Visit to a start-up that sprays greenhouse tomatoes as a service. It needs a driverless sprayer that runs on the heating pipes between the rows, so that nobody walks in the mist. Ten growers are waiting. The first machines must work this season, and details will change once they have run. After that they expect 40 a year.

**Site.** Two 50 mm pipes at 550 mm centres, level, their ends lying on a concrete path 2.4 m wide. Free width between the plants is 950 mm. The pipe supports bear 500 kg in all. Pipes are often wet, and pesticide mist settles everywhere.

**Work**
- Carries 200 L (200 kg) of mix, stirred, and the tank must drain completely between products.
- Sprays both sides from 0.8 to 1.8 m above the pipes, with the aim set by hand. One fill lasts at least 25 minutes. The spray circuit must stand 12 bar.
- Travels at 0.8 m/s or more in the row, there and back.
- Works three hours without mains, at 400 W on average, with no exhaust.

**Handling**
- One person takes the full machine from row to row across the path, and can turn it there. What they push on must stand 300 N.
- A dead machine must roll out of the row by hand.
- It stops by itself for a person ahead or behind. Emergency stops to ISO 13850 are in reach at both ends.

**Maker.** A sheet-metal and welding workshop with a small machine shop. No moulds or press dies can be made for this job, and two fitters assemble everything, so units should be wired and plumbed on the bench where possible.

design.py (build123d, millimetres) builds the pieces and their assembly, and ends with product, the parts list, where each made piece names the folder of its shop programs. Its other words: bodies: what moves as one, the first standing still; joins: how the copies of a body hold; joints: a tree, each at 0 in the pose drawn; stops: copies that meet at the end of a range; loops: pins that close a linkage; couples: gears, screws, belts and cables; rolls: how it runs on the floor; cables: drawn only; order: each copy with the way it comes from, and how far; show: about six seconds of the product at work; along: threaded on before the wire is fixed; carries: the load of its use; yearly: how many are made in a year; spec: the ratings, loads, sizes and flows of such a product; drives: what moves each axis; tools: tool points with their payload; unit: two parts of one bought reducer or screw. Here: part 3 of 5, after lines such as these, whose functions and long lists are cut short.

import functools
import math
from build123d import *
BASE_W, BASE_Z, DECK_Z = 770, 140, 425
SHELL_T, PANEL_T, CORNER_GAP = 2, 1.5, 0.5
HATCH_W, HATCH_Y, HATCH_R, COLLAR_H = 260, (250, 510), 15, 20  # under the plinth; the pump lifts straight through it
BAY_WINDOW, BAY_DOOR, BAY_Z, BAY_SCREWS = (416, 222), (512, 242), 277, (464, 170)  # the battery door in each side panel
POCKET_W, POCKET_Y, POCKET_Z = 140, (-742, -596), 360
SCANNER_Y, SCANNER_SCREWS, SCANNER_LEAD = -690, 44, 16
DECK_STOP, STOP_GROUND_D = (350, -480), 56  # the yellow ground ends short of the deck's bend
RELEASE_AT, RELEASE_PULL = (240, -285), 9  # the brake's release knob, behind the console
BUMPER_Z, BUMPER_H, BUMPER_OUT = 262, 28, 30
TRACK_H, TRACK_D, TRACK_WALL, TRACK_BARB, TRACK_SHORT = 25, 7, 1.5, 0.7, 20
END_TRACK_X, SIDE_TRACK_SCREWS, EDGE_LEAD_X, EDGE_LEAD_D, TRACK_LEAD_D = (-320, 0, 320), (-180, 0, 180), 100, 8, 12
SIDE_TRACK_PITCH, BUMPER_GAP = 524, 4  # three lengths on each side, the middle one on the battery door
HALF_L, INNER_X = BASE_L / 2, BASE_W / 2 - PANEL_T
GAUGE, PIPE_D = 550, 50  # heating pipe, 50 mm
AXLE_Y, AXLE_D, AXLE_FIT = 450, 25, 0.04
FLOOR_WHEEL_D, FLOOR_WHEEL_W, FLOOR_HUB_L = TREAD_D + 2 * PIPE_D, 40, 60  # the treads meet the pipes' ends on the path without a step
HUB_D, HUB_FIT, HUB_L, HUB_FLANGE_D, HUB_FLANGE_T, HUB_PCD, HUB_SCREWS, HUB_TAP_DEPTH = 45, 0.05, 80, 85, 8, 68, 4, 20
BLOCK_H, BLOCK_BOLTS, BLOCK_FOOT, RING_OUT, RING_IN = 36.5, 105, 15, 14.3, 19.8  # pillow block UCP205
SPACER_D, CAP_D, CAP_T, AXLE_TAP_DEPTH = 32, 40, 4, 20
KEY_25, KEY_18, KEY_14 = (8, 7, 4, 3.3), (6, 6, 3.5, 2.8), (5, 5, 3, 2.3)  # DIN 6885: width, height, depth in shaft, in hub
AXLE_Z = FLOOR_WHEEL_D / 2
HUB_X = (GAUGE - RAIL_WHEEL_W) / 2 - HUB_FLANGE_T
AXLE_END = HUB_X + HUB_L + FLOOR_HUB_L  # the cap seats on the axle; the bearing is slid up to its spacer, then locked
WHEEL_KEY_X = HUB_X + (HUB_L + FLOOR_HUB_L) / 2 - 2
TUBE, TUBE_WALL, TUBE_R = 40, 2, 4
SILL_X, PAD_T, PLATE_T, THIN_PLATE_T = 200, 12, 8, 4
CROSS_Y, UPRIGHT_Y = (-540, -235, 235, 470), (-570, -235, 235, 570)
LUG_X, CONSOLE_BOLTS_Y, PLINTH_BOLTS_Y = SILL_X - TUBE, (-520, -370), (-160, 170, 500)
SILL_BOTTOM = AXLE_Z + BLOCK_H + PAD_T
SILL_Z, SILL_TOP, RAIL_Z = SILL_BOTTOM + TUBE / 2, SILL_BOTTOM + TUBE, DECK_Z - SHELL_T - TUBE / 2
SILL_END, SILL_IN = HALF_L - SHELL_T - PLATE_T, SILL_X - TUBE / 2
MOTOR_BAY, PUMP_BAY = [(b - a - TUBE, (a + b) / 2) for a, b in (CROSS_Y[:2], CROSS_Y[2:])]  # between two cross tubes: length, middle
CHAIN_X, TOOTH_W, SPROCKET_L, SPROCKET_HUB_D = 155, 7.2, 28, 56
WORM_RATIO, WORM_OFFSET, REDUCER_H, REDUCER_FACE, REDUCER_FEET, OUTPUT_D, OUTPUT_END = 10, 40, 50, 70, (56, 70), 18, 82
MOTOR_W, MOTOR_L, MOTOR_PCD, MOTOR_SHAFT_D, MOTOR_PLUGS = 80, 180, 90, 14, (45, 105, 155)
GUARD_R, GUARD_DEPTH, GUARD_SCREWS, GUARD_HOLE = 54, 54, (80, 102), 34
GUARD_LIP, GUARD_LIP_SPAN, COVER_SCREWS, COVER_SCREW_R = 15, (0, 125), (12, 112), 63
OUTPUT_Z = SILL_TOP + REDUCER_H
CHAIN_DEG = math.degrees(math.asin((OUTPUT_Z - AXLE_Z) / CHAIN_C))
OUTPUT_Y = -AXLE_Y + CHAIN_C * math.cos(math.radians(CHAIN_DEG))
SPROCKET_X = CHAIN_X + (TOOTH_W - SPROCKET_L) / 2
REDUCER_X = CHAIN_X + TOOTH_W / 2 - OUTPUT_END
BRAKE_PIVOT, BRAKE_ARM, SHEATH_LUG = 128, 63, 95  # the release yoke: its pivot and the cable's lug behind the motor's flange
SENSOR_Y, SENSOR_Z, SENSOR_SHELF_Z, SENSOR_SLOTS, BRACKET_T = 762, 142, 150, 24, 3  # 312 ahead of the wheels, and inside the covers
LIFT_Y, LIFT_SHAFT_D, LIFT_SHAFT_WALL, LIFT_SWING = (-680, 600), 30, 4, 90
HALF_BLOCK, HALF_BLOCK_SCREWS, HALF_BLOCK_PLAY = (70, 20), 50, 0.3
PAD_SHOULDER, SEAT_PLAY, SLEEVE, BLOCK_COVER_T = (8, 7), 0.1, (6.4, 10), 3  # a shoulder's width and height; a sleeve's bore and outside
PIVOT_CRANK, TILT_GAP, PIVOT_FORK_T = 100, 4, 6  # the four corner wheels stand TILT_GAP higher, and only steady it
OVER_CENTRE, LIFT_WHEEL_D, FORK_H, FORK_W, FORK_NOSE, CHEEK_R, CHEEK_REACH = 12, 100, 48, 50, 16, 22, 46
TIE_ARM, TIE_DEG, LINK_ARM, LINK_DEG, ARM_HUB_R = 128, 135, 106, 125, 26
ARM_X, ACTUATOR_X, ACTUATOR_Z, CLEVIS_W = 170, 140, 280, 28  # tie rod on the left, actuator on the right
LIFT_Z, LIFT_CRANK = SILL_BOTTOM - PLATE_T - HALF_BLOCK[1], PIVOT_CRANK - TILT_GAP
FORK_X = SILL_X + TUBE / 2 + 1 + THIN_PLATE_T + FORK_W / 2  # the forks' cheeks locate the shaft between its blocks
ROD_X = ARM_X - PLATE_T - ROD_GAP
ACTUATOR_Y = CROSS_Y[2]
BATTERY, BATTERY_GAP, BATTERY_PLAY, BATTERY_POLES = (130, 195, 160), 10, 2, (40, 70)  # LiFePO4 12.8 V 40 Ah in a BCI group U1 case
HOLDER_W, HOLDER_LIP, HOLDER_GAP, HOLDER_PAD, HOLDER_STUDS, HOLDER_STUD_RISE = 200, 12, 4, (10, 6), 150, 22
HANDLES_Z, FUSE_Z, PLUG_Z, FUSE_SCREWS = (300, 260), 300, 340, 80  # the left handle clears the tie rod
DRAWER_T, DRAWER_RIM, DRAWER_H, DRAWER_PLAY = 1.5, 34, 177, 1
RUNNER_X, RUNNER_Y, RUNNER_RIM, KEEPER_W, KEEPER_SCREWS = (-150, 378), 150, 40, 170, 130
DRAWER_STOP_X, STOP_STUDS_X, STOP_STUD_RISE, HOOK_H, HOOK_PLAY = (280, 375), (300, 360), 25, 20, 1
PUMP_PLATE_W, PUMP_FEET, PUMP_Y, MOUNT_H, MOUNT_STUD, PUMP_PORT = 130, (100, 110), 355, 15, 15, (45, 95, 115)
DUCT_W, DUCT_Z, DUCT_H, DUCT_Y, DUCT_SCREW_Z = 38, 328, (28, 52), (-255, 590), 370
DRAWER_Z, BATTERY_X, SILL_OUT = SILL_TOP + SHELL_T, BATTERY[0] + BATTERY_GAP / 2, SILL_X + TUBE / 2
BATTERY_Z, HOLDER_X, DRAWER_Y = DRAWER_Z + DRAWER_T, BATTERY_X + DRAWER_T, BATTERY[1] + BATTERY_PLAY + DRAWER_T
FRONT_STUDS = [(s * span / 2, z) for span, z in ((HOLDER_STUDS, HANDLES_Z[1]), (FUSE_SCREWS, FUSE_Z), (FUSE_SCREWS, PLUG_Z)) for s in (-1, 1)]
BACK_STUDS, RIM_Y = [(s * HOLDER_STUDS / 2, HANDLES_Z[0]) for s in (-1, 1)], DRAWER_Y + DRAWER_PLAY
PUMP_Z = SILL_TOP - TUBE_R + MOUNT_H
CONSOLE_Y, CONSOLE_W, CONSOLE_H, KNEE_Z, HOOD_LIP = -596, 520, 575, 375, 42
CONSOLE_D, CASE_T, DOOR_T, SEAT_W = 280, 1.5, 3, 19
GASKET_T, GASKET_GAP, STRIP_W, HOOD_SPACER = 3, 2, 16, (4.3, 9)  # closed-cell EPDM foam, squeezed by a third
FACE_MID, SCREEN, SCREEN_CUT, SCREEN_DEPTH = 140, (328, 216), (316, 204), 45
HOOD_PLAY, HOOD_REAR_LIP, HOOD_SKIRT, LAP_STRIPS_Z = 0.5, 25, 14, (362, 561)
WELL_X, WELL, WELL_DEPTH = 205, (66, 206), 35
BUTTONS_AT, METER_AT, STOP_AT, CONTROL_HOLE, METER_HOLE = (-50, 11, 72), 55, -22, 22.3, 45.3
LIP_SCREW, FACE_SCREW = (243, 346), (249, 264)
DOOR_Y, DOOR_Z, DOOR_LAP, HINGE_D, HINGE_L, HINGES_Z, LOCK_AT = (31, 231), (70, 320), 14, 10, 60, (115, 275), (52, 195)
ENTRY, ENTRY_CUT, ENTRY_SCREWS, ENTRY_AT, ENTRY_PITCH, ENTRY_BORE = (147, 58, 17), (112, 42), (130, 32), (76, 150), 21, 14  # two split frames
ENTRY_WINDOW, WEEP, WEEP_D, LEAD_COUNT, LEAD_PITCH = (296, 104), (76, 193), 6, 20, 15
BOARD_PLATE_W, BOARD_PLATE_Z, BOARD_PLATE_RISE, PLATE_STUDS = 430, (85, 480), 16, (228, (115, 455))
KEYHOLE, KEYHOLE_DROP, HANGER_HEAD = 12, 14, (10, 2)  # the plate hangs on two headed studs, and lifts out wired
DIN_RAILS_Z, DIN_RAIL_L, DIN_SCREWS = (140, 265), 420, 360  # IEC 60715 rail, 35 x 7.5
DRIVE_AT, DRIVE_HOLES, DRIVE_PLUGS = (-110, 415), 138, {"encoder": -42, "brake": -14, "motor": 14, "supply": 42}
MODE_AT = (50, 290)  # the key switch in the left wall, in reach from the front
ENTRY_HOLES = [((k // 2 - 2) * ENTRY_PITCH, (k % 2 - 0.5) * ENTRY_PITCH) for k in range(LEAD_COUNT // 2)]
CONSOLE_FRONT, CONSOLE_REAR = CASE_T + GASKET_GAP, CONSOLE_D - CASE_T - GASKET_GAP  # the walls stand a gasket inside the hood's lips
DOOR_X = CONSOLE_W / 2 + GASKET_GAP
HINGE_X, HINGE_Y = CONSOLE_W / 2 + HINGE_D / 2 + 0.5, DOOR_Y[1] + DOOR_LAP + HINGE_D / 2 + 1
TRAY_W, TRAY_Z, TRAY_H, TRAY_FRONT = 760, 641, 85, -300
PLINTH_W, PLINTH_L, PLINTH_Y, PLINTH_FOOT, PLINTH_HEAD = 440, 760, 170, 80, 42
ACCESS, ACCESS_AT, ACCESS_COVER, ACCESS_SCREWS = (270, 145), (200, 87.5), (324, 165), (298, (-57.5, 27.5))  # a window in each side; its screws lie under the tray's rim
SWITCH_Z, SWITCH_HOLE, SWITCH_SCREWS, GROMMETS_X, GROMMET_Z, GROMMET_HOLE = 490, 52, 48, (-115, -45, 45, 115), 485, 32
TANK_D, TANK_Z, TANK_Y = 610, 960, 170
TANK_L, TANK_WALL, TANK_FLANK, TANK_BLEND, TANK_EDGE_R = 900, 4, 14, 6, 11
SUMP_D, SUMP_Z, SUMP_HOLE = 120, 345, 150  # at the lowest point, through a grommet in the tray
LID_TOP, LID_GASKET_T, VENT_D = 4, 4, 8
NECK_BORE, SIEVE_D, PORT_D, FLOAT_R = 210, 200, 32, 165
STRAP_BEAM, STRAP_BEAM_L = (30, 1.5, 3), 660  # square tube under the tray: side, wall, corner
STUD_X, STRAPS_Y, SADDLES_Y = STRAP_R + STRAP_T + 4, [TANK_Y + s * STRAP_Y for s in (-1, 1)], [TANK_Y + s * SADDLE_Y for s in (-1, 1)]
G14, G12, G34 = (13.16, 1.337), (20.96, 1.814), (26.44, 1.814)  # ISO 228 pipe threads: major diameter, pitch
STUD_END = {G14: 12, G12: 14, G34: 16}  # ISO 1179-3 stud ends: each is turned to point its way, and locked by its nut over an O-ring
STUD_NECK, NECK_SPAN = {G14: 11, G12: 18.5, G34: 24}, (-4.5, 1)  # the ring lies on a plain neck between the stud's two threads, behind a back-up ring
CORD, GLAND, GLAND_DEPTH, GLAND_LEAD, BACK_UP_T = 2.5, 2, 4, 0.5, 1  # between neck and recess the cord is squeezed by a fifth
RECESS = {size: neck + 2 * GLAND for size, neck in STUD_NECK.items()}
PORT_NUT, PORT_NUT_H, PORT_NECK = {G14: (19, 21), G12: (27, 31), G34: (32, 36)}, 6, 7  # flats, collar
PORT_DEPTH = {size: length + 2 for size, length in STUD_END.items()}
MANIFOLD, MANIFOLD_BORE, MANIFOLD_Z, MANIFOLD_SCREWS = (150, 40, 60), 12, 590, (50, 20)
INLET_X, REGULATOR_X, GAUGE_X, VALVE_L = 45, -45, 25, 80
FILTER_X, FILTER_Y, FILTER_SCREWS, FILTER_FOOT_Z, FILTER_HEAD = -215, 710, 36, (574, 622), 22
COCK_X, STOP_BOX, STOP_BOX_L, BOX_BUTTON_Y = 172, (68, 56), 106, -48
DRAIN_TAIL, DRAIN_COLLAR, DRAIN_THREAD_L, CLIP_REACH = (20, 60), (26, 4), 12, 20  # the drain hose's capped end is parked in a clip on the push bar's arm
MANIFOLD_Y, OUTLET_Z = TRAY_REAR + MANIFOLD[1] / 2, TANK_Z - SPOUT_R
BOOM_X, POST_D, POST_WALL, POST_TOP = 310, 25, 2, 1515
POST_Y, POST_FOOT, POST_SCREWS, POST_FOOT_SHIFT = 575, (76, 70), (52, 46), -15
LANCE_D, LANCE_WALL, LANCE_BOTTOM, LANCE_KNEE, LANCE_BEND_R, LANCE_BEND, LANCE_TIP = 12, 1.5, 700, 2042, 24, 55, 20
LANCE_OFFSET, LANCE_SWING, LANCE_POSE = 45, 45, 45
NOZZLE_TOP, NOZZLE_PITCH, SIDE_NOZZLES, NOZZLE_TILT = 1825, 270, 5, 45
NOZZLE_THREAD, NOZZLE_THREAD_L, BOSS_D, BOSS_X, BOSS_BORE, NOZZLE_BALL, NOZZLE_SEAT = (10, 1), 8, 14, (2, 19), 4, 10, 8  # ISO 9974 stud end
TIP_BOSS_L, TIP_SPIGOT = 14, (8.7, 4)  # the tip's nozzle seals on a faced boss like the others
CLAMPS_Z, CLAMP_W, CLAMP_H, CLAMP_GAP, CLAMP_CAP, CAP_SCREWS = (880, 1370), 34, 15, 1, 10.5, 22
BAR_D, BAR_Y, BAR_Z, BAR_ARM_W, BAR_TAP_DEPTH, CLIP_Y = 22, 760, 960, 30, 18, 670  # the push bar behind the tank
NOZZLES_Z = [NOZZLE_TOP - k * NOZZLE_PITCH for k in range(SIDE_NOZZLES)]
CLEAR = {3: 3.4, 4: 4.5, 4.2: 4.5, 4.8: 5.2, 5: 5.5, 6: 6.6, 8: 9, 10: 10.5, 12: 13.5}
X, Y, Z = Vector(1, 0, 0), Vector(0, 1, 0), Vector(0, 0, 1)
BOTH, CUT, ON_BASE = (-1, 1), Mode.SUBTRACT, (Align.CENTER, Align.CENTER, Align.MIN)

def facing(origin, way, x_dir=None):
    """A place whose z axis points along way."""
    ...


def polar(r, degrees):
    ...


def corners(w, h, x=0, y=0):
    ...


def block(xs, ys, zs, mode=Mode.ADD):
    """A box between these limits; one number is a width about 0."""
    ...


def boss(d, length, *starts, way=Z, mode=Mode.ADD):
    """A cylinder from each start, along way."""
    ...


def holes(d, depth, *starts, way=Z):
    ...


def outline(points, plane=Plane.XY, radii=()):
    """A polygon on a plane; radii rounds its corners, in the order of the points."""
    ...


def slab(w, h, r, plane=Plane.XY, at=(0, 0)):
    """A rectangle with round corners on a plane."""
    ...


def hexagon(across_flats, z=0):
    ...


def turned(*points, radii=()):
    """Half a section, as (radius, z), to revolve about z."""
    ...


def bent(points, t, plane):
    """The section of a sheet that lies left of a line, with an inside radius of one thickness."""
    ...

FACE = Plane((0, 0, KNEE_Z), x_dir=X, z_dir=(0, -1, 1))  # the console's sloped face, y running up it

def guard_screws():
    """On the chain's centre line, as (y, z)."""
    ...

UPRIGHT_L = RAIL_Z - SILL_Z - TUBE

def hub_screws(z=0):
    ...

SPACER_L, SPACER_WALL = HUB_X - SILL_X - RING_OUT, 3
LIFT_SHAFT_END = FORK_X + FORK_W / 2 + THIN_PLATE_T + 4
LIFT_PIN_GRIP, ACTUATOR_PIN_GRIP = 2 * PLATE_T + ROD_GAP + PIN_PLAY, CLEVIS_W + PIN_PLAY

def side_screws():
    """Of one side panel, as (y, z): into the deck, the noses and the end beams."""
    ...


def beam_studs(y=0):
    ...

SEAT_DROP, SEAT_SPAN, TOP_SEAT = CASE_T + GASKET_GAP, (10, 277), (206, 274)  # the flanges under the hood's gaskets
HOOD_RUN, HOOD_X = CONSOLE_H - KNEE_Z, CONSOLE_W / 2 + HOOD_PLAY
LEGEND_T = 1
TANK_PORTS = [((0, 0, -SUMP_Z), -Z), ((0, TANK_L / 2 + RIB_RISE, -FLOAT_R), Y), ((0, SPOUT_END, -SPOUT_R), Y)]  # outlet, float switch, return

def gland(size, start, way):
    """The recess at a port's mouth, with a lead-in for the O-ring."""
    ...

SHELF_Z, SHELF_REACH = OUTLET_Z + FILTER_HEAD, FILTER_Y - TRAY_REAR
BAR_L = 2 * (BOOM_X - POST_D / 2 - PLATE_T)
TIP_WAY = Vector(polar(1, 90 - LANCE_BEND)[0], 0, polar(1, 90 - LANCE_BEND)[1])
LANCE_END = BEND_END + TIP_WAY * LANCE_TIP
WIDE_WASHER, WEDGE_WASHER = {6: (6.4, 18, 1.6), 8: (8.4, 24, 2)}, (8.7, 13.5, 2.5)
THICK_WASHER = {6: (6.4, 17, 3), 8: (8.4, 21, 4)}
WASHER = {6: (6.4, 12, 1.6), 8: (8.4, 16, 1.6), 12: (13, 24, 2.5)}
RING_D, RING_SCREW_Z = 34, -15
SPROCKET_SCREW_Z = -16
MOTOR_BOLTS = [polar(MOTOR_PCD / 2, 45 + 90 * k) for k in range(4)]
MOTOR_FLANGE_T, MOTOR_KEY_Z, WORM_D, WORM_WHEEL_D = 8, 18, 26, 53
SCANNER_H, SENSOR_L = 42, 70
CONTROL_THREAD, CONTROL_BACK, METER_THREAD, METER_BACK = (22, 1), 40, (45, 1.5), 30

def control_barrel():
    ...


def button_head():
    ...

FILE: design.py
def make_stop_box():
    with BuildPart() as part:
        extrude(slab(STOP_BOX[0], STOP_BOX_L, 8, at=(0, (STOP_BOX[0] - STOP_BOX_L) / 2)), amount=STOP_BOX[1])
        boss(32, 8, (0, 0, STOP_BOX[1]))
        holes(6, 10, *((s * FILTER_SCREWS / 2, 0) for s in BOTH))
    return part.part


def make_box_button():
    """Works the lift from the push bar: set down, the robot stands on its braked wheels"""
    with BuildPart() as part:
        button_head()
    return part.part


def make_mode_switch():
    """Auto or manual, its key drawn"""
    with BuildPart() as part:
        control_barrel()
        revolve(turned((0, 0), (14, 0), (14, 4), (11, 7), (0, 7)))
        block(8, 2, (-5, 7), CUT)
    return part.part


def make_release_housing():
    with BuildPart() as part:
        control_barrel()
        boss(28, 4)
        holes(5, CONTROL_BACK, way=-Z)
        holes(8.1, 38, (0, 0, -34))
        holes(12.1, 5 + RELEASE_PULL, (0, 0, -34))
    return part.part


def make_release_knob():
    """Pulled and turned, it holds the brake open so that the robot can be rolled; its lock is inside"""
    with BuildPart() as part:
        revolve(turned((0, -34), (6, -34), (6, -29), (4, -29), (4, 18), (18, 22), (18, 32), (0, 32), radii=(0, 0, 0, 0, 0, 2, 4)))
    return part.part


def make_meter_case():
    with BuildPart() as part:
        revolve(turned((0, -METER_BACK), (METER_THREAD[0] / 2, -METER_BACK), (METER_THREAD[0] / 2, 0), (28, 0), (28, 5), (25, 8), (19, 8), (19, 5), (0, 5)))
    return part.part


def make_hood_gasket():
    """Stuck on the seat flanges, up the slope and along the top"""
    low, knee = FACE.from_local_coords((0, SEAT_SPAN[0], -SEAT_DROP)), CONSOLE_H - SEAT_DROP
    with BuildPart() as part:
        extrude(bent([(low.Y, low.Z), (low.Y + knee - low.Z, knee), (TOP_SEAT[1], knee)], GASKET_T, Plane.YZ), amount=STRIP_W / 2, both=True)
        holes(HOOD_SPACER[1] + 0.2, GASKET_T, FACE.from_local_coords((0, FACE_SCREW[1], -SEAT_DROP)), way=FACE.z_dir)
    return part.part

def make_lap_gasket():
    """Stuck across the front and the back, under the hood's lips"""
    with BuildPart() as part:
        block(CONSOLE_W - 4 * CASE_T, STRIP_W, (0, GASKET_T))
    return part.part


def make_plate_hanger():
    """A headed stud, clinched in the console's back"""
    neck = 2 * CASE_T + 0.2
    with BuildPart() as part:
        boss(6, neck)
        boss(6.08, CASE_T)
        boss(*HANGER_HEAD, (0, 0, neck))
    return part.part


def make_hinge_pin():
    with BuildPart() as part:
        boss(HINGE_D, HINGE_L / 2, way=-Z)
        boss(5, 20)
        block((CONSOLE_W / 2 - HINGE_X, 0), 6, (-HINGE_L / 2, 0))
    return part.part


def make_hinge_cap():
    with BuildPart() as part:
        boss(HINGE_D, HINGE_L / 2)
        block((DOOR_X - HINGE_X, 0), (DOOR_Y[1] + DOOR_LAP - HINGE_Y, 0), (0, HINGE_L / 2))
        holes(5.1, 21)
    return part.part


LOCK_L, TONGUE_T, TONGUE_RAMP, LOCK_TURN = 14, 3, 3, 90


def make_lock_housing():
    """Its inner recess lets the plug make a quarter turn"""
    with BuildPart() as recess:
        boss(19.4, 4.1, (0, 0, -8.05))
        block((-1.5, 10), (-1.5, 10), (-9, 0), Mode.INTERSECT)
    with BuildPart() as part:
        boss(28, 4)
        boss(CONTROL_THREAD[0], LOCK_L, way=-Z)
        holes(14.1, LOCK_L + 4, (0, 0, -LOCK_L))
        add(recess, mode=CUT)
    return part.part


def make_lock_plug():
    with BuildPart() as part:
        boss(14, LOCK_L + 4.1, (0, 0, -LOCK_L - 0.1))
        block((0, 9.4), 3, (-8, -4))
        block(6, 6, (-LOCK_L - TONGUE_T, -LOCK_L))
        block(9, 2, (1, 4), CUT)
        holes(4, 9, (0, 0, -LOCK_L - TONGUE_T))
    return part.part


def make_lock_tongue():
    """Its ramped nose draws up behind the console's wall"""
    back, wall = -LOCK_L - 0.1 - TONGUE_T, CONSOLE_W / 2 - CASE_T - DOOR_X - DOOR_T
    with BuildPart() as part:
        block((-36, 8), 16, (back, back + TONGUE_T))
        block((-36, -20), 16, (back, wall - TONGUE_RAMP))
        extrude(part.faces().sort_by(Axis.Z)[-1], amount=TONGUE_RAMP, taper=63)
        block(6.05, 6.05, (back, back + TONGUE_T), CUT)
    return part.part


# ---------------------------------------------------------------- bought units: electrics
BOOT, FUSE_EAR, FUSE_H, SWITCH_BACK, SWITCH_FLANGE, DRIVE_SIZE, TERMINALS = (22, 14), 3, 22, 50, 4, (147, 77, 30), (LEAD_COUNT * LEAD_PITCH, 50, 45, LEAD_PITCH)


def make_battery():
    """A rubber boot covers each pole with its lug and bolt."""
    w, length, h = BATTERY
    with BuildPart() as part:
        extrude(slab(w, length, 5), amount=h)
        chamfer(part.edges().filter_by(Plane.XY), 2)
        boss(*BOOT, *((BATTERY_POLES[0], s * BATTERY_POLES[1], h) for s in BOTH))
    return part.part


def make_battery_pad():
    """On the drawer's end wall; the batteries squeeze it by a third."""
    with BuildPart() as part:
        block(2 * BATTERY_X - 10, (-GASKET_T, 0), STRIP_W)
    return part.part


def make_holder_pad():
    """Under the holder's lip; the batteries squeeze it by a third."""
    with BuildPart() as part:
        block((0, HOLDER_PAD[0]), HOLDER_W, (-HOLDER_PAD[1], 0))
    return part.part


def ears(span):
    """A foot for two studs on the holder."""
    extrude(slab(28, span + 16, 5), amount=FUSE_EAR)
    holes(CLEAR[6], FUSE_EAR, *((0, s * span / 2) for s in BOTH))


def make_main_fuse():
    with BuildPart() as part:
        ears(FUSE_SCREWS)
        extrude(slab(28, FUSE_SCREWS - 20, 3), amount=FUSE_H)
    return part.part


PLUG_H = 70


def make_battery_plug():
    """Both halves, mated; the outer one pulls off toward the door"""
    with BuildPart() as part:
        ears(FUSE_SCREWS)
        extrude(slab(24, 44, 3), amount=PLUG_H / 2)
        extrude(slab(18, 38, 3), amount=PLUG_H)
    return part.part


def make_drawer_handle():
    with BuildPart() as part:
        ears(HOLDER_STUDS)
        extrude(outline([(-60, FUSE_EAR), (-60, 50), (60, 50), (60, FUSE_EAR)], Plane.YZ, (0, 14, 14)), amount=7, both=True)
        extrude(slab(96, 32, 8, Plane.YZ, (0, 22)), amount=7, both=True, mode=CUT)
    return part.part


def switch_flange():
    """With the closed shroud behind it, into which each lead goes through a seal."""
    extrude(slab(SWITCH_SCREWS + 16, SWITCH_SCREWS + 16, 6), amount=SWITCH_FLANGE)
    boss(SWITCH_HOLE - 2, SWITCH_BACK, way=-Z)
    holes(CLEAR[4.2], SWITCH_FLANGE, *corners(SWITCH_SCREWS, SWITCH_SCREWS))


def make_isolator():
    with BuildPart() as part:
        switch_flange()
        boss(42, 12)
        extrude(slab(10, 46, 4), amount=30)
    return part.part


CAP_THREAD, SOCKET_H = (42, 2), 20


def make_charging_socket():
    """Its contacts are sleeves, sunk out of a finger's reach."""
    with BuildPart() as part:
        switch_flange()
        boss(CAP_THREAD[0], SOCKET_H)
        holes(5, 30, *((s * 7, 0, SOCKET_H) for s in BOTH), way=-Z)
        block(5, (13, 17), (SWITCH_FLANGE, SOCKET_H), CUT)
    return part.part


def make_socket_cap():
    with BuildPart() as part:
        revolve(turned((0, 4), (24, 4), (24, SWITCH_FLANGE - SOCKET_H), (CAP_THREAD[0] / 2, SWITCH_FLANGE - SOCKET_H), (CAP_THREAD[0] / 2, 1), (0, 1), radii=(0, 2)))
    return part.part


def make_entry_frame():
    """It splits, so that leads go in with their plugs on; each hole takes a slit grommet that fits its lead"""
    with BuildPart() as part:
        extrude(slab(*ENTRY[:2], 5), amount=ENTRY[2])
        holes(ENTRY_BORE, ENTRY[2], *ENTRY_HOLES)
        holes(CLEAR[4.8], ENTRY[2], *corners(*ENTRY_SCREWS))
    return part.part


def grommet(hole, t, lip):
    r = hole / 2
    with BuildPart() as part:
        revolve(turned((r - lip, -lip), (r + lip, -lip), (r + lip, 0), (r, 0), (r, t), (r + lip, t), (r, t + lip + 1), (r - lip, t + lip + 1)))
    return part.part


def make_sump_grommet():
    """Its lip is stretched round the sump, and sheds what runs down the drum onto the tray, outside the plinth."""
    r, lip, t = SUMP_HOLE / 2, SUMP_D / 2 - 0.5, SHELL_T
    with BuildPart() as part:
        revolve(turned((lip, 4), (lip, 7), (lip + 2, 7), (r + 7, 2), (r + 7, 0), (r, 0), (r, -t), (r + 3, -t), (r, -t - 4), (r - 3, -t - 4), (r - 3, 1)))
    return part.part


def make_din_rail():
    half = [(13.5, 0), (13.5, 6.5), (17.5, 6.5), (17.5, 7.5), (12.5, 7.5), (12.5, 1)]
    with BuildPart() as part:
        extrude(outline(half + [(-u, v) for u, v in half[::-1]], Plane.YZ), amount=DIN_RAIL_L / 2, both=True)
        holes(CLEAR[4], 1, *((s * DIN_SCREWS / 2, 0) for s in BOTH))
    return part.part


def terminals(w, h, depth, pitch=9):
    """The lower and the upper row."""
    count = w // pitch
    return [[Vector((k - (count - 1) / 2) * pitch, s * (h / 2 - 6), depth - 12) for k in range(count)] for s in BOTH]


def din_unit(w, h, depth, *pitch):
    """A housing that clips over the rail's lips, with a row of terminals on each shoulder."""
    with BuildPart() as part:
        block(w, h, (4, depth - 12))
        block(w, h - 24, (4, depth))
        block(w, 35.1, (6.45, 7.5), CUT)
        block(w, 34, (4, 7.5), CUT)
        holes(5, 4, *(p for row in terminals(w, h, depth, *pitch) for p in row), way=-Z)
    return part.part


def make_servo_drive():
    w, h, depth = DRIVE_SIZE
    with BuildPart() as part:
        block(w, h, (0, 3))
        block(w - 20, h - 10, (0, depth))
        for x, edge in [*((x, -1) for x in DRIVE_PLUGS.values()), (0, 1)]:
            block((x - 11, x + 11), (edge * h / 2, 0), (8, 22))
        holes(5, 3, *((s * DRIVE_HOLES / 2, 0) for s in BOTH))
    return part.part


# ---------------------------------------------------------------- bought units: liquid circuit
FITTING_H, COCK_PLUG, COCK_TURN, COIL_AT, UNION_L, FILTER_OUT, SPILL_AT = PORT_DEPTH[G34], 108, 90, (0, 50, 25), 26, (60, -42), (22, 34)
COCK_TAIL, COCK_OUT, COCK_DRAIN, SUMP_TAIL, JET_D, JET_L, SPILL_LEAN = 30, 42, 55, (24, 45), 3.5, 50, 30


def stud_end(thread):
    """The port's thread below z = 0, the lock nut's above it, and the O-ring's plain neck between them."""
    r, neck, (low, high) = thread[0] / 2, STUD_NECK[thread] / 2, NECK_SPAN
    revolve(turned((0, -STUD_END[thread]), (r, -STUD_END[thread]), (r, low), (neck, low), (neck, high), (r, high), (r, PORT_NECK), (0, PORT_NECK)))


def passage(thread, bore, top):
    holes(bore, STUD_END[thread] + top, (0, 0, -STUD_END[thread]))


def port_nut(thread):
    flats, collar = PORT_NUT[thread]
    with BuildPart() as part:
        extrude(hexagon(flats), amount=PORT_NUT_H)
        boss(collar, 1.5)
        holes(thread[0], PORT_NUT_H)
    return part.part


def port_seal(thread):
    with BuildPart() as part:
        with Locations((0, 0, -(GLAND_DEPTH + BACK_UP_T) / 2)):
            Torus((STUD_NECK[thread] + GLAND) / 2, CORD / 2)
    return part.part


def back_up_ring(thread):
    """Between O-ring and nut. It is cut through on a slant, and opens to pass the thread"""
    with BuildPart() as part:
        boss(RECESS[thread] - 0.1, BACK_UP_T, way=-Z)
        holes(STUD_NECK[thread] + 0.1, BACK_UP_T, way=-Z)
    return part.part


def make_pump():
    x, y, top = PUMP_PORT
    with BuildPart() as part:
        extrude(slab(PUMP_FEET[0] + 22, PUMP_FEET[1] + 22, 10), amount=4)
        block(50, 110, (0, 20))
        boss(82, 160, (0, -92, 52), way=Y)
        extrude(slab(122, 88, 14, Plane.XZ.offset(-68), (0, 52)), amount=-54)
        block(40, (120, 142), (35, 70))
        boss(25, top - 80, *((s * x, y, 80) for s in BOTH))
        holes(14, 30, *((s * x, y, top) for s in BOTH), way=-Z)
        holes(CLEAR[6], 4, *corners(*PUMP_FEET))
    return part.part


def make_pump_mount():
    with BuildPart() as part:
        boss(20, MOUNT_H)
        boss(6, MOUNT_STUD, way=-Z)
        holes(6, 8, (0, 0, MOUNT_H), way=-Z)
    return part.part


def make_filler_sieve():
    """Hangs by its rim in the tank's neck."""
    rim, r, foot, deep = NECK_BORE / 2 - 1, SIEVE_D / 2 - 1.5, SIEVE_D / 2 - 16, 140
    with BuildPart() as part:
        revolve(turned((0, -deep), (foot, -deep), (r, 0), (rim, 0), (rim, 3), (r - 2, 3), (r - 2, 0), (foot - 2, 2 - deep), (0, 2 - deep)))
        holes(12, 2, *((*polar(ring_r, 360 * k / n), -deep) for ring_r, n in ((25, 6), (45, 12), (65, 18)) for k in range(n)))
    return part.part


def make_vent_valve():
    """A duckbill: it lets air in as the tank empties, and no liquid out."""
    r, t = VENT_D / 2, LID_TOP
    with BuildPart() as part:
        revolve(turned((2.5, 1), (r + 2, 1), (r + 2, 0), (r, 0), (r, -t), (r + 0.7, -t), (r - 0.5, -t - 3), (1, -t - 13), (0, -t - 13), (0, -t - 12), (2.5, -t - 2)))
    return part.part


def make_tank_fitting():
    with BuildPart() as part:
        boss(38, FITTING_H)
        boss(PORT_D, TANK_WALL, way=-Z)
        holes(G34[0], FITTING_H)
        gland(G34, (0, 0, FITTING_H), -Z)
        holes(22, TANK_WALL, way=-Z)
    return part.part


def make_sump_elbow():
    with BuildPart() as part:
        stud_end(G34)
        boss(28, SUMP_TAIL[0] + 6, (0, 0, PORT_NECK))
        boss(24, SUMP_TAIL[1], (0, 0, SUMP_TAIL[0]), way=-Y)
        passage(G34, 18, SUMP_TAIL[0] + 8)
        holes(15, SUMP_TAIL[1], (0, 0, SUMP_TAIL[0]), way=-Y)
    return part.part


def make_cock_body():
    """Fed from behind its flange, along the plug's axis; the filter's port lies toward -y, the drain toward +x. A half recess stops the plug.
    The boss on its head holds a sprung ball, which catches the plug in each of its three positions"""
    with BuildPart() as part:
        extrude(slab(SWITCH_SCREWS + 16, SWITCH_SCREWS + 16, 6), amount=SWITCH_FLANGE)
        holes(CLEAR[4.2], SWITCH_FLANGE, *corners(SWITCH_SCREWS, SWITCH_SCREWS))
        boss(28, COCK_TAIL + COCK_PLUG, (0, 0, -COCK_TAIL))
        boss(38, 42, (0, 0, COCK_PLUG - 20))
        boss(8, 28, (0, 0, COCK_PLUG + 18), way=Y)
        for way, length in ((-Y, COCK_OUT), (X, COCK_DRAIN)):
            boss(24, length, (0, 0, COCK_PLUG), way=way)
        for way, length in ((-Y, COCK_OUT), (X, COCK_DRAIN)):
            holes(15, length, (0, 0, COCK_PLUG), way=way)
        holes(16, COCK_TAIL + COCK_PLUG, (0, 0, -COCK_TAIL))
        holes(26.04, 28.04, (0, 0, COCK_PLUG - 14.02))
        holes(10.04, 22, (0, 0, COCK_PLUG))
        block(20, (-10, 2), (COCK_PLUG + 15, COCK_PLUG + 18.1), CUT)
    return part.part


def make_cock_plug():
    """In the middle it feeds the filter; a quarter turn one way drains the tank, the other way shuts it."""
    with BuildPart() as part:
        boss(26, 28, (0, 0, -14))
        boss(10, 26)
        block(4, (-9, 0), (15.1, 18))
        extrude(slab(9, 50, 4, Plane.XY.offset(24), (0, -8)), amount=12)
        holes(16, 23, (0, 0, -14))
        holes(15, 15, way=-Y)
    return part.part


CLIP_W, CLIP_WALL, CLIP_FOOT_T, CLIP_BARB = 16, 2, 4, 0.6


def make_drain_tail():
    """The end of the drain hose; its collar, at z = 0, rests on the clip."""
    with BuildPart() as part:
        boss(*DRAIN_TAIL, way=-Z)
        boss(*DRAIN_COLLAR)
        boss(G12[0], DRAIN_COLLAR[1] + DRAIN_THREAD_L)
        holes(15, DRAIN_TAIL[1] + DRAIN_COLLAR[1] + DRAIN_THREAD_L, (0, 0, -DRAIN_TAIL[1]))
    return part.part


def make_drain_cap():
    """It shuts on the tail's end, at z = 0, with a gasket in its crown"""
    with BuildPart() as part:
        extrude(hexagon(27, 4), amount=-DRAIN_THREAD_L - 2)
        holes(G12[0], DRAIN_THREAD_L, way=-Z)
    return part.part


def make_drain_clip():
    """Its foot on z = 0; the tail lies along x, and snaps in past the lips."""
    r, foot = DRAIN_TAIL[0] / 2, CLIP_FOOT_T
    with BuildPart() as part:
        block(CLIP_W, 18, (0, CLIP_REACH - 5))
        boss(2 * (r + CLIP_WALL), CLIP_W, (-CLIP_W / 2, 0, CLIP_REACH), way=X)
        holes(2 * r, CLIP_W, (-CLIP_W / 2, 0, CLIP_REACH), way=X)
        block(CLIP_W, 2 * (r - CLIP_BARB), (CLIP_REACH, 2 * CLIP_REACH), CUT)
        holes(11, CLIP_REACH, (0, 0, foot))
        holes(CLEAR[6], foot)
    return part.part


def make_float_switch():
    with BuildPart() as part:
        stud_end(G34)
        extrude(hexagon(27, PORT_NECK), amount=8)
        boss(10, 40, way=-Z)
        boss(17, 45, (0, 0, -40), way=-Z)
    return part.part


def make_return_elbow():
    """Its jet blows the spill along the tank's floor, and keeps the mix stirred."""
    with BuildPart() as part:
        stud_end(G34)
        boss(12, JET_L, way=-Z)
        boss(20, SPILL_AT[0] + 3, (0, 0, PORT_NECK))
        boss(17, SPILL_AT[1], (0, 0, SPILL_AT[0]), way=-X)
        holes(JET_D, JET_L, way=-Z)
        holes(8, JET_L + SPILL_AT[0], (0, 0, 4 - JET_L))
        holes(8, SPILL_AT[1], (0, 0, SPILL_AT[0]), way=-X)
    return part.part


def make_suction_filter():
    """About its inlet's axis; the bowl screws off downward."""
    x, z = FILTER_OUT
    with BuildPart() as part:
        revolve(turned((0, FILTER_HEAD), (32, FILTER_HEAD), (32, -20), (38, -20), (38, -38), (31, -38), (28, -140), (0, -140), radii=(0, 3, 0, 0, 0, 0, 14)))
        boss(26, x + 73, (-60, 0, 0), way=X)
        boss(24, -z, (x, 0, 0), way=-Z)
        holes(16, x + 68, (-60, 0, 0), way=X)
        holes(15, -z, (x, 0, 0), way=-Z)
        holes(50, 125, way=-Z)
        holes(6, 12, *((s * FILTER_SCREWS / 2, 0, FILTER_HEAD) for s in BOTH), way=-Z)
    return part.part


def make_solenoid_valve():
    with BuildPart() as part:
        stud_end(G12)
        block(34, 34, (PORT_NECK, 48))
        boss(14, 24, (0, 0, COIL_AT[2]), way=Y)
        extrude(slab(32, 36, 5, Plane.XZ.offset(-22), (0, COIL_AT[2])), amount=-40)
        extrude(hexagon(22, 48), amount=14)
        boss(20, VALVE_L - 48, (0, 0, 48))
        passage(G12, 9, VALVE_L)
    return part.part


def make_regulator():
    with BuildPart() as part:
        stud_end(G14)
        boss(28, 45, (0, 0, PORT_NECK))
        boss(12, 60, (0, 0, PORT_NECK))
        boss(36, 18, (0, 0, 62))
        boss(17, SPILL_AT[1], (0, 0, SPILL_AT[0]), way=Y)
        passage(G14, 8, SPILL_AT[0] + 4)
        holes(7, SPILL_AT[1], (0, 0, SPILL_AT[0]), way=Y)
    return part.part


def make_pressure_gauge():
    with BuildPart() as part:
        stud_end(G14)
        revolve(turned((0, PORT_NECK), (6, PORT_NECK), (6, 16), (31.5, 16), (31.5, 44), (28, 44), (28, 41), (0, 41)))
        passage(G14, 3, PORT_NECK)
    return part.part


def make_inlet_union():
    with BuildPart() as part:
        stud_end(G14)
        extrude(hexagon(19, PORT_NECK), amount=UNION_L - 10)
        passage(G14, 9, UNION_L)
    return part.part


def make_lance_union():
    with BuildPart() as part:
        extrude(hexagon(19, -6), amount=20)
        boss(20, UNION_L, way=-Z)
        holes(LANCE_D, 14)
        holes(9, UNION_L, way=-Z)
    return part.part


def make_nozzle_socket():
    """The tip's ball swings every way in it, so that it may tighten at any angle."""
    apex = NOZZLE_SEAT - 2 / math.sin(math.radians(NOZZLE_TILT))
    u, v = polar(12, 90 - NOZZLE_TILT)
    with BuildPart() as part:
        boss(NOZZLE_THREAD[0], NOZZLE_THREAD_L, way=-Z)
        extrude(hexagon(BOSS_D), amount=4)
        boss(BOSS_D, NOZZLE_SEAT + 3.5)
        with Locations((0, 0, NOZZLE_SEAT)):
            Sphere(NOZZLE_BALL / 2, mode=CUT)
        revolve(turned((0, apex), (u, apex + v), (0, apex + v)), mode=CUT)
        holes(BOSS_BORE, NOZZLE_THREAD_L + NOZZLE_SEAT, (0, 0, -NOZZLE_THREAD_L))
    return part.part


def make_nozzle_tip():
    with BuildPart() as part:
        Sphere(NOZZLE_BALL / 2 - 0.02)
        boss(4, 10)
        revolve(turned((0, -5), (4.2, -5), (0.9, 0), (0.9, 10), (0, 10)), mode=CUT)
    return part.part


# ---------------------------------------------------------------- where each copy stands
HALF_TURN, FLIP = Rot(0, 0, 180), Rot(180, 0, 0)
SIDES = (HALF_TURN, Location())  # left, right
ENDS = (Location(), HALF_TURN)  # front, rear
AXLES = [facing((0, s * AXLE_Y, AXLE_Z), X) for s in BOTH]
STUBS = [facing((0, e * AXLE_Y, AXLE_Z), X * s) for e in BOTH for s in BOTH]  # z outward, x toward the key
BLOCKS = [facing((s * SILL_X, e * AXLE_Y, AXLE_Z), X * s, Y * s) for e in BOTH for s in BOTH]
REDUCER = Pos(REDUCER_X, OUTPUT_Y, OUTPUT_Z)
OUTPUT, MOTOR = REDUCER * facing((0, 0, 0), X), REDUCER * facing((0, -REDUCER_FACE, WORM_OFFSET), Y)
SPROCKETS = [AXLES[0] * Pos(0, 0, CHAIN_X), OUTPUT * Pos(0, 0, CHAIN_X - REDUCER_X)]
CHAIN_WAY = Vector(0, *polar(1, CHAIN_DEG))
GUARD = facing((SILL_IN, -AXLE_Y, AXLE_Z), -X, CHAIN_WAY)
YOKE, RELEASE = MOTOR * Pos(0, 0, -BRAKE_PIVOT), Pos(*RELEASE_AT, DECK_Z)
SENSORS = [Pos(GAUGE / 2, s * SENSOR_Y, SENSOR_Z) for s in BOTH]
LIFTS = [Pos(0, y, LIFT_Z) for y in LIFT_Y]
FORKS = [p * Pos(s * FORK_X, 0, 0) for p in LIFTS for s in BOTH]
LIFT_WHEELS, PIVOT_WHEELS = ([p * Pos(0, crank, -OVER_CENTRE) for p in forks] for forks, crank in ((FORKS, LIFT_CRANK), (LIFTS, PIVOT_CRANK)))
LIFT_BEARINGS = [p * Pos(s * SILL_X, 0, 0) for p in LIFTS for s in BOTH]
TIE_EYES = [Vector(-ROD_X, y, LIFT_Z) + (0, *polar(TIE_ARM, TIE_DEG)) for y in LIFT_Y]
ACTUATOR_EYES = [Vector(ACTUATOR_X, ACTUATOR_Y, ACTUATOR_Z), Vector(ACTUATOR_X, LIFT_Y[1], LIFT_Z) + (0, *polar(LINK_ARM, LINK_DEG))]
ACTUATOR = facing(ACTUATOR_EYES[0], ACTUATOR_EYES[1] - ACTUATOR_EYES[0])
LIFT_PINS = [facing(p + X * PLATE_T / 2, -X) for p in TIE_EYES]
ACTUATOR_PINS = [facing(p - X * CLEVIS_W / 2, X) for p in ACTUATOR_EYES]
BATTERIES = [Pos(x, y, BATTERY_Z) * SIDES[x > 0] for x, y in corners(BATTERY[0] + BATTERY_GAP, BATTERY[1])]
FUSE, PLUG = (facing((HOLDER_X + SHELL_T, 0, z), X, Z) for z in (FUSE_Z, PLUG_Z))
HOLDER_PINS = [s * facing((HOLDER_X, y, z), X) for s, studs in zip(SIDES, (BACK_STUDS, FRONT_STUDS)) for y, z in studs]
RUNNER_STUDS = [facing((x, s * RIM_Y, SILL_TOP + STOP_STUD_RISE), Y * s) for s in BOTH for x in STOP_STUDS_X]
DRAWER_STUDS = [s * facing((BATTERY_X, k * HOLDER_STUDS / 2, BATTERY_Z + HOLDER_STUD_RISE), X) for s in SIDES for k in BOTH]
PUMP = Pos(0, PUMP_Y, PUMP_Z)
BEAMS = [e * Pos(0, -HALF_L, BASE_Z) for e in ENDS]
END_TRACKS = [e * facing((0, -HALF_L, BUMPER_Z), -Y) for e in ENDS]
SIDE_TRACKS = [s * facing((BASE_W / 2, k * SIDE_TRACK_PITCH, BUMPER_Z), X) for s in SIDES for k in BOTH]
BAY_DOORS = [s * facing((BASE_W / 2, 0, BAY_Z), X) for s in SIDES]
DOOR_TRACKS = [p * Pos(0, BUMPER_Z - BAY_Z, PANEL_T) for p in BAY_DOORS]
SIDE_SCREWS = [s * facing((BASE_W / 2, y, z), X) for s in SIDES for some in side_screws() for y, z in some]
SCANNERS = [e * Pos(0, SCANNER_Y, POCKET_Z) for e in ENDS]
CONSOLE = Pos(0, CONSOLE_Y, DECK_Z)
PANEL = CONSOLE * FACE.location * Pos(0, FACE_MID, 0)
DISPLAY = PANEL * Pos(0, 0, GASKET_GAP)
WELLS = [PANEL * Pos(s * WELL_X, 0, -WELL_DEPTH - CASE_T) for s in BOTH]
BUTTONS = [WELLS[0] * Pos(0, v, CASE_T) for v in BUTTONS_AT]
METER = WELLS[1] * Pos(0, METER_AT, CASE_T + LEGEND_T)
STOPS = [WELLS[1] * Pos(0, STOP_AT, CASE_T + LEGEND_T), *(Pos(s * DECK_STOP[0], DECK_STOP[1], DECK_Z + LEGEND_T) for s in BOTH)]
SEATS = [CONSOLE * FACE.location * Pos(s * FACE_SCREW[0], FACE_SCREW[1], 0) for s in BOTH]
LIP_SCREWS = [CONSOLE * facing((s * LIP_SCREW[0], 0, LIP_SCREW[1]), -Y) for s in BOTH]
HINGES = [CONSOLE * Pos(HINGE_X, HINGE_Y, z) for z in HINGES_Z]
LOCK = CONSOLE * facing((DOOR_X + DOOR_T, *LOCK_AT), X)
MODE = CONSOLE * facing((-CONSOLE_W / 2, *MODE_AT), -X)
PLATE = CONSOLE * facing((0, CONSOLE_REAR - CASE_T - BOARD_PLATE_RISE, 0), -Y)
ENTRY_FRAMES = [CONSOLE * Pos(s * ENTRY_AT[0], ENTRY_AT[1], CASE_T) for s in BOTH]
SWITCHES = [Pos(0, PLINTH_Y, 0) * s * facing((PLINTH_W / 2, 0, SWITCH_Z), X) for s in SIDES]
PLINTH_REAR = facing((0, PLINTH_Y + PLINTH_L / 2 + PANEL_T, DECK_Z), -Y)
ACCESSES = [Pos(0, PLINTH_Y, DECK_Z) * s * facing((PLINTH_W / 2, *ACCESS_AT), X) for s in SIDES]
STRAP_BEAMS = [Pos(0, y, TRAY_Z - SHELL_T - STRAP_BEAM[0] / 2) for y in STRAPS_Y]
STRAP_SEATS = [p * Pos(s * STUD_X, 0, -STRAP_BEAM[0] / 2) * FLIP for p in STRAP_BEAMS for s in BOTH]
TANK = Pos(0, TANK_Y, TANK_Z)
FITTINGS = [TANK * facing(*port) for port in TANK_PORTS]
SUMP, FLOAT, ELBOW = TANK_OUTLETS = [p * Pos(0, 0, FITTING_H) for p in FITTINGS]
COCK = facing((COCK_X, PLINTH_Y + PLINTH_L / 2 + PANEL_T, SWITCH_Z), Y)
BLOCK = Pos(0, MANIFOLD_Y, MANIFOLD_Z)
VALVES = [BLOCK * facing((s * MANIFOLD[0] / 2, 0, 0), X * s, Y * s) for s in BOTH]
REGULATOR = BLOCK * facing((REGULATOR_X, MANIFOLD[1] / 2, 0), Y, -X) * Rot(0, 0, -SPILL_LEAN)
DIAL, INLET = BLOCK * facing((GAUGE_X, MANIFOLD[1] / 2, 0), Y), BLOCK * facing((INLET_X, 0, -MANIFOLD[2] / 2), -Z)
FILTER = Pos(FILTER_X, FILTER_Y, OUTLET_Z) * HALF_TURN
REAR_STOP = Pos(-FILTER_X, FILTER_Y, SHELF_Z + BRACKET_T)
CLIP = facing((BAR_L / 2, CLIP_Y, BAR_Z), -X)
DRAIN_END = Pos(BAR_L / 2 - CLIP_REACH, CLIP_Y, BAR_Z + CLIP_W / 2)
POSTS = [Pos(s * BOOM_X, POST_Y, 0) for s in BOTH]
CLAMPS = [p * Pos(0, 0, z - CLAMP_H / 2) for p in POSTS for z in CLAMPS_Z]
LANCES = [p * Pos(0, LANCE_OFFSET, LANCE_BOTTOM) * Rot(0, 0, turn) for p, turn in zip(POSTS, (180, LANCE_POSE))]
BOSSES = [p * facing((0, 0, z - LANCE_BOTTOM), X, Z) for p in LANCES for z in NOZZLES_Z]
TIPS = [p * facing(LANCE_END, TIP_WAY, TIP_WAY.cross(-Y)) for p in LANCES]
NOZZLES = [p * Pos(0, 0, BOSS_X[1]) for p in BOSSES] + [p * Pos(0, 0, TIP_BOSS_L) for p in TIPS]

AT = {
    # frame
    "Left sill": [Pos(-SILL_X, 0, SILL_Z)],
    "Right sill": [Pos(SILL_X, 0, SILL_Z)],
    "Cross tube": [Pos(0, y, SILL_Z) for y in CROSS_Y] + [Pos(0, y, RAIL_Z) for y in UPRIGHT_Y[::3]],
    "Upright": [s * Pos(SILL_X, y, SILL_TOP + UPRIGHT_L / 2) for s in SIDES for y in UPRIGHT_Y],
    "Top rail": [Pos(s * SILL_X, 0, RAIL_Z) for s in BOTH],
    "Bearing pad": [Pos(x, y, SILL_BOTTOM - PAD_T) for x, y in corners(2 * SILL_X, 2 * AXLE_Y)],
    "Lift pad": [p * Pos(0, 0, HALF_BLOCK[1]) for p in LIFT_BEARINGS],

    "Deck lug": [Pos(s * LUG_X, y, DECK_Z - SHELL_T - PLATE_T) for s in BOTH for y in CONSOLE_BOLTS_Y + PLINTH_BOLTS_Y],
    "End plate": [e * facing((s * SILL_X, -SILL_END, SILL_Z), -Y) for e in ENDS for s in BOTH],
    "Motor plate": [Pos(REDUCER_X, MOTOR_BAY[1], SILL_TOP - PLATE_T)],
    "Pump plate": [Pos(0, PUMP_BAY[1], PUMP_Z - MOUNT_H - THIN_PLATE_T)],
    "Actuator lug": [Pos(ACTUATOR_EYES[0])],
    "Square plug": [facing((x, y, RAIL_Z), Y * y) for x, y in corners(2 * SILL_X, 2 * UPRIGHT_Y[-1] + TUBE)],
    # running gear
    "Axle": AXLES,
    "Pillow block": BLOCKS,
    "Bearing ring": BLOCKS,
    "Bearing set screw": [p * facing((0, -(AXLE_D - AXLE_FIT) / 2 - 6, RING_SCREW_Z), -Y) for p in BLOCKS],
    "Bearing washer": [p * facing((s * BLOCK_BOLTS / 2, BLOCK_H - BLOCK_FOOT, 0), -Y) for p in BLOCKS for s in BOTH],
    "Bearing bolt": [p * facing((s * BLOCK_BOLTS / 2, BLOCK_H - BLOCK_FOOT - WASHER[12][2], 0), -Y) for p in BLOCKS for s in BOTH],
    "Axle spacer": [p * Pos(0, 0, HUB_X - SPACER_L) for p in STUBS],
    "Wheel key": [p * Pos(AXLE_D / 2 - KEY_25[2], 0, WHEEL_KEY_X) for p in STUBS],
    "Wheel hub": [p * Pos(0, 0, HUB_X) for p in STUBS],
    "Rail wheel": [p * Pos(0, 0, HUB_X + HUB_FLANGE_T) for p in STUBS],
    "Hub screw": [p * facing(q, -Z) for p in STUBS for q in hub_screws(HUB_X)],
    "Floor wheel": [p * Pos(0, 0, HUB_X + HUB_L + FLOOR_HUB_L / 2) for p in STUBS],
    "Axle cap": [p * Pos(0, 0, AXLE_END) for p in STUBS],
    "Axle washer": [p * Pos(0, 0, AXLE_END + CAP_T) for p in STUBS],
    "Axle bolt": [p * Pos(0, 0, AXLE_END + CAP_T + WEDGE_WASHER[2]) for p in STUBS],
    # travel drive
    "Axle sprocket": SPROCKETS[:1],
    "Drive sprocket": SPROCKETS[1:],
    "Axle key": [AXLES[0] * Pos(AXLE_D / 2 - KEY_25[2], 0, SPROCKET_X)],
    "Output key": [OUTPUT * Pos(OUTPUT_D / 2 - KEY_18[2], 0, SPROCKET_X - REDUCER_X)],
    "Sprocket set screw": [p * facing((d / 2 + k[1] - k[2] + 12, 0, SPROCKET_SCREW_Z), X) for p, d, k in zip(SPROCKETS, (AXLE_D, OUTPUT_D), (KEY_25, KEY_18))],
    "Chain": [facing((CHAIN_X, -AXLE_Y, AXLE_Z), X, CHAIN_WAY)],
    "Chain guard": [GUARD],
    "Guard cover": [GUARD * Pos(0, 0, GUARD_DEPTH), GUARD * Pos(0, 0, GUARD_DEPTH + SHELL_T) * FLIP],
    "Cover screw": [GUARD * Pos(u, s * COVER_SCREW_R, GUARD_DEPTH + SHELL_T) for s in BOTH for u in COVER_SCREWS],
    "Guard screw": [facing((SILL_IN - PANEL_T, y, z), -X) for y, z in guard_screws()],
    "Reducer case": [REDUCER],
    "Reducer worm": [MOTOR],
    "Reducer output": [OUTPUT],
    "Reducer washer": [REDUCER * Pos(x, y, -REDUCER_H - PLATE_T) * FLIP for x, y in corners(*REDUCER_FEET)],
    "Reducer screw": [REDUCER * Pos(x, y, -REDUCER_H - PLATE_T - WASHER[8][2]) * FLIP for x, y in corners(*REDUCER_FEET)],
    "Motor case": [MOTOR],
    "Motor rotor": [MOTOR],
    "Brake yoke": [YOKE],
    "Motor key": [MOTOR * Pos(MOTOR_SHAFT_D / 2 - KEY_14[2], 0, MOTOR_KEY_Z)],
    "Motor screw": [MOTOR * Pos(u, v, -MOTOR_FLANGE_T) * FLIP for u, v in MOTOR_BOLTS],
    "Release housing": [RELEASE],
    "Release knob": [RELEASE],
    "Sensor bracket": [Pos(SILL_X + TUBE / 2, s * SENSOR_Y, SILL_Z) for s in BOTH],
    "Bracket screw": [facing((SILL_X + TUBE / 2 + BRACKET_T, s * SENSOR_Y + k * SENSOR_SLOTS / 2, SILL_Z), X) for s in BOTH for k in BOTH],
    "Rail sensor": SENSORS,
    "Sensor nut": [Pos(GAUGE / 2, s * SENSOR_Y, SENSOR_SHELF_Z) * p for s in BOTH for p in (FLIP, Pos(0, 0, BRACKET_T))],
    # transfer lift
    "Lift shaft": LIFTS,
    "Shaft plug": [p * facing((s * LIFT_SHAFT_END, 0, 0), X * s) for p in LIFTS for s in BOTH],
    "Lift fork": FORKS,
    "Pivot fork": LIFTS,
    "Fork cheek": [p * Pos(s * (FORK_W + THIN_PLATE_T) / 2, 0, 0) for p in FORKS + LIFTS for s in BOTH],
    "Tie arm": [p * Pos(-ARM_X, 0, 0) for p in LIFTS],
    "Link arm": [LIFTS[1] * Pos(ACTUATOR_X, 0, 0)],
    "Lift wheel": LIFT_WHEELS,
    "Pivot wheel": PIVOT_WHEELS,
    "Lift wheel bolt": [p * Pos(0, 0, -FORK_H / 2) * FLIP for p in LIFT_WHEELS + PIVOT_WHEELS],
    "Lift wheel nut": [p * Pos(0, 0, FORK_H / 2) for p in LIFT_WHEELS + PIVOT_WHEELS],
    "Half block": [p * facing((0, 0, 0), X * s) for s in (1, -1) for p in LIFT_BEARINGS],
    "Block sleeve": [p * Pos(0, s * HALF_BLOCK_SCREWS / 2, HALF_BLOCK[1]) * FLIP for p in LIFT_BEARINGS for s in BOTH],
    "Block cover": [p * Pos(0, 0, -HALF_BLOCK[1]) * FLIP for p in LIFT_BEARINGS],
    "Block screw": [p * Pos(0, s * HALF_BLOCK_SCREWS / 2, -HALF_BLOCK[1] - BLOCK_COVER_T) * FLIP for p in LIFT_BEARINGS for s in BOTH],
    "Tie rod": [Pos(TIE_EYES[0])],
    "Actuator case": [ACTUATOR],
    "Actuator rod": [ACTUATOR],
    "Actuator pin": ACTUATOR_PINS,
    "Lift pin": LIFT_PINS,
    "Pin clip": [p * Pos(0, 0, grip + 0.025) for pins, grip in ((LIFT_PINS, LIFT_PIN_GRIP), (ACTUATOR_PINS, ACTUATOR_PIN_GRIP)) for p in pins],
    # batteries and pump
    "Battery tray": [Pos(0, 0, SILL_TOP)],
    "Runner stud": RUNNER_STUDS,
    "Drawer stop": [Pos(0, s * (RIM_Y + 1.5 * SHELL_T), SILL_TOP) for s in BOTH],
    "Runner nut": [p * Pos(0, 0, 2 * SHELL_T) for p in RUNNER_STUDS],
    "Drawer keeper": list(SIDES),
    "Keeper screw": [s * facing((SILL_OUT + 2 * SHELL_T, k * KEEPER_SCREWS / 2, SILL_Z), X) for s in SIDES for k in BOTH],
    "Battery drawer": [Pos(0, 0, DRAWER_Z)],
    "Drawer stud": DRAWER_STUDS,
    "Battery": BATTERIES,
    "Battery pad": [s * Pos(0, BATTERY[1] + BATTERY_PLAY, BATTERY_Z + 13) for s in ENDS],
    "Battery divider": [Pos(0, s * BATTERY[1] / 2, BATTERY_Z) for s in BOTH],
    "Battery holder": list(SIDES),
    "Holder pad": [s * Pos(BATTERY_X - HOLDER_LIP, 0, BATTERY_Z + BATTERY[2] + HOLDER_GAP) for s in SIDES],
    "Holder nut": [p * Pos(0, 0, DRAWER_T + SHELL_T) for p in DRAWER_STUDS],
    "Holder stud": HOLDER_PINS,
    "Drawer handle": [s * facing((HOLDER_X + SHELL_T, 0, z), X, Z) for s, z in zip(SIDES, HANDLES_Z)],
    "Main fuse": [FUSE],
    "Battery plug": [PLUG],
    "Fuse nut": [p * Pos(0, 0, SHELL_T + FUSE_EAR) for p in HOLDER_PINS],
    "Pump": [PUMP],
    "Pump mount": [PUMP * Pos(x, y, -MOUNT_H) for x, y in corners(*PUMP_FEET)],
    "Mount nut": [PUMP * Pos(x, y, -MOUNT_H - THIN_PLATE_T) * FLIP for x, y in corners(*PUMP_FEET)],
    "Pump screw": [PUMP * Pos(x, y, 4) for x, y in corners(*PUMP_FEET)],
    "Cable duct": [Pos(-SILL_IN, 0, DUCT_Z)],
    "Duct screw": [facing((PANEL_T - SILL_IN, y, DUCT_SCREW_Z), X) for y in UPRIGHT_Y[1:]],
    # covers
    "End beam": BEAMS,
    "Beam stud": [p * facing(q, Y) for p in BEAMS for q in beam_studs()],
    "Beam nut": [p * facing(q, Y) for p in BEAMS for q in beam_studs(SHELL_T + PLATE_T)],
    "Beam clinch nut": [s * facing((INNER_X - SHELL_T, y, z), -X) for s in SIDES for y, z in side_screws()[2]],
    "Deck": [Location()],
    "Hatch collar": [Pos(0, sum(HATCH_Y) / 2, DECK_Z) * s for s in SIDES],
    "Nose": list(ENDS),
    "Deck clinch nut": [s * facing((INNER_X - SHELL_T, y, z), -X) for s in SIDES for y, z in side_screws()[0]],
    "Nose clinch nut": [s * facing((INNER_X - SHELL_T, y, z), -X) for s in SIDES for y, z in side_screws()[1]],
    "Sensor pocket": [e * Pos(0, 0, POCKET_Z - SHELL_T) for e in ENDS],
    "Scanner base": SCANNERS,
    "Scanner head": [p * Pos(0, 0, SCANNER_H) for p in SCANNERS],
    "Scanner screw": [p * Pos(s * SCANNER_SCREWS / 2, 0, -SHELL_T) * FLIP for p in SCANNERS for s in BOTH],
    "Side panel": [s * Pos(BASE_W / 2, 0, 0) for s in SIDES],
    "Side washer": SIDE_SCREWS,
    "Side screw": [p * Pos(0, 0, THICK_WASHER[6][2]) for p in SIDE_SCREWS],
    "Panel clinch nut": [p * Pos(u, v, -PANEL_T) * FLIP for p in BAY_DOORS for u, v in corners(*BAY_SCREWS)],
    "Battery door": BAY_DOORS,
    "Door screw": [p * Pos(u, v, PANEL_T) for p in BAY_DOORS for u, v in corners(*BAY_SCREWS)],
    "Lead grommet": [p * Pos(EDGE_LEAD_X, 0, 0) * FLIP for p in END_TRACKS],
    "End track": END_TRACKS,
    "Side track": SIDE_TRACKS + DOOR_TRACKS,
    "Track screw": [p * Pos(u, 0, TRACK_WALL) for tracks, spots in ((END_TRACKS, END_TRACK_X), (SIDE_TRACKS + DOOR_TRACKS, SIDE_TRACK_SCREWS)) for p in tracks for u in spots],
    "Safety edge": [e * Pos(0, -HALF_L, BUMPER_Z) for e in ENDS],
    "Door bumper": DOOR_TRACKS,
    # console
    "Console body": [CONSOLE],
    "Console back": [CONSOLE],
    "Entry frame": ENTRY_FRAMES,
    "Entry screw": [p * Pos(u, v, ENTRY[2]) for p in ENTRY_FRAMES for u, v in corners(*ENTRY_SCREWS)],
    "Console washer": [Pos(s * LUG_X, y, DECK_Z + CASE_T) for s in BOTH for y in CONSOLE_BOLTS_Y],
    "Console bolt": [Pos(s * LUG_X, y, DECK_Z + CASE_T + THICK_WASHER[8][2]) for s in BOTH for y in CONSOLE_BOLTS_Y],
    "Hood clinch nut": [p * Pos(0, 0, -SEAT_DROP - CASE_T) * FLIP for p in SEATS + LIP_SCREWS],
    "Hood gasket": [CONSOLE * Pos(s * FACE_SCREW[0], 0, 0) for s in BOTH],
    "Lap gasket": [CONSOLE * facing((0, y, z), Y * s) for s, y, z in zip(BOTH, (CONSOLE_FRONT, CONSOLE_REAR), LAP_STRIPS_Z)],
    "Hood spacer": [p * Pos(0, 0, -SEAT_DROP) for p in SEATS + LIP_SCREWS],
    "Console hood": [CONSOLE],
    "Hood cheek": [CONSOLE * Pos(s * (HOOD_X + CASE_T / 2), 0, 0) for s in BOTH],
    "Hood screw": SEATS + LIP_SCREWS,
    "Button well": WELLS[:1],
    "Meter well": WELLS[1:],
    "Well cheek": [p * Pos(s * (WELL[0] + CASE_T) / 2, 0, 0) for p in WELLS for s in BOTH],
    "Stop plate": [WELLS[1] * Pos(0, 0, CASE_T)],
    "Deck stop plate": [Pos(s * DECK_STOP[0], DECK_STOP[1], DECK_Z) for s in BOTH],
    "Push button": BUTTONS,
    "Mode switch": [MODE],
    "Stop body": STOPS,
    "Stop mushroom": STOPS,
    "Control nut": [p * Pos(0, 0, -t) * FLIP for p, t in zip([*BUTTONS, LOCK, *STOPS, RELEASE, MODE], [CASE_T] * 3 + [DOOR_T, CASE_T + LEGEND_T] + [SHELL_T + LEGEND_T] * 2 + [SHELL_T, CASE_T])],
    "Meter case": [METER],
    "Meter dial": [METER * Pos(0, 0, 5)],
    "Meter nut": [METER * Pos(0, 0, -CASE_T - LEGEND_T) * FLIP],
    "Screen gasket": [PANEL],
    "Screen case": [DISPLAY],
    "Screen glass": [DISPLAY],
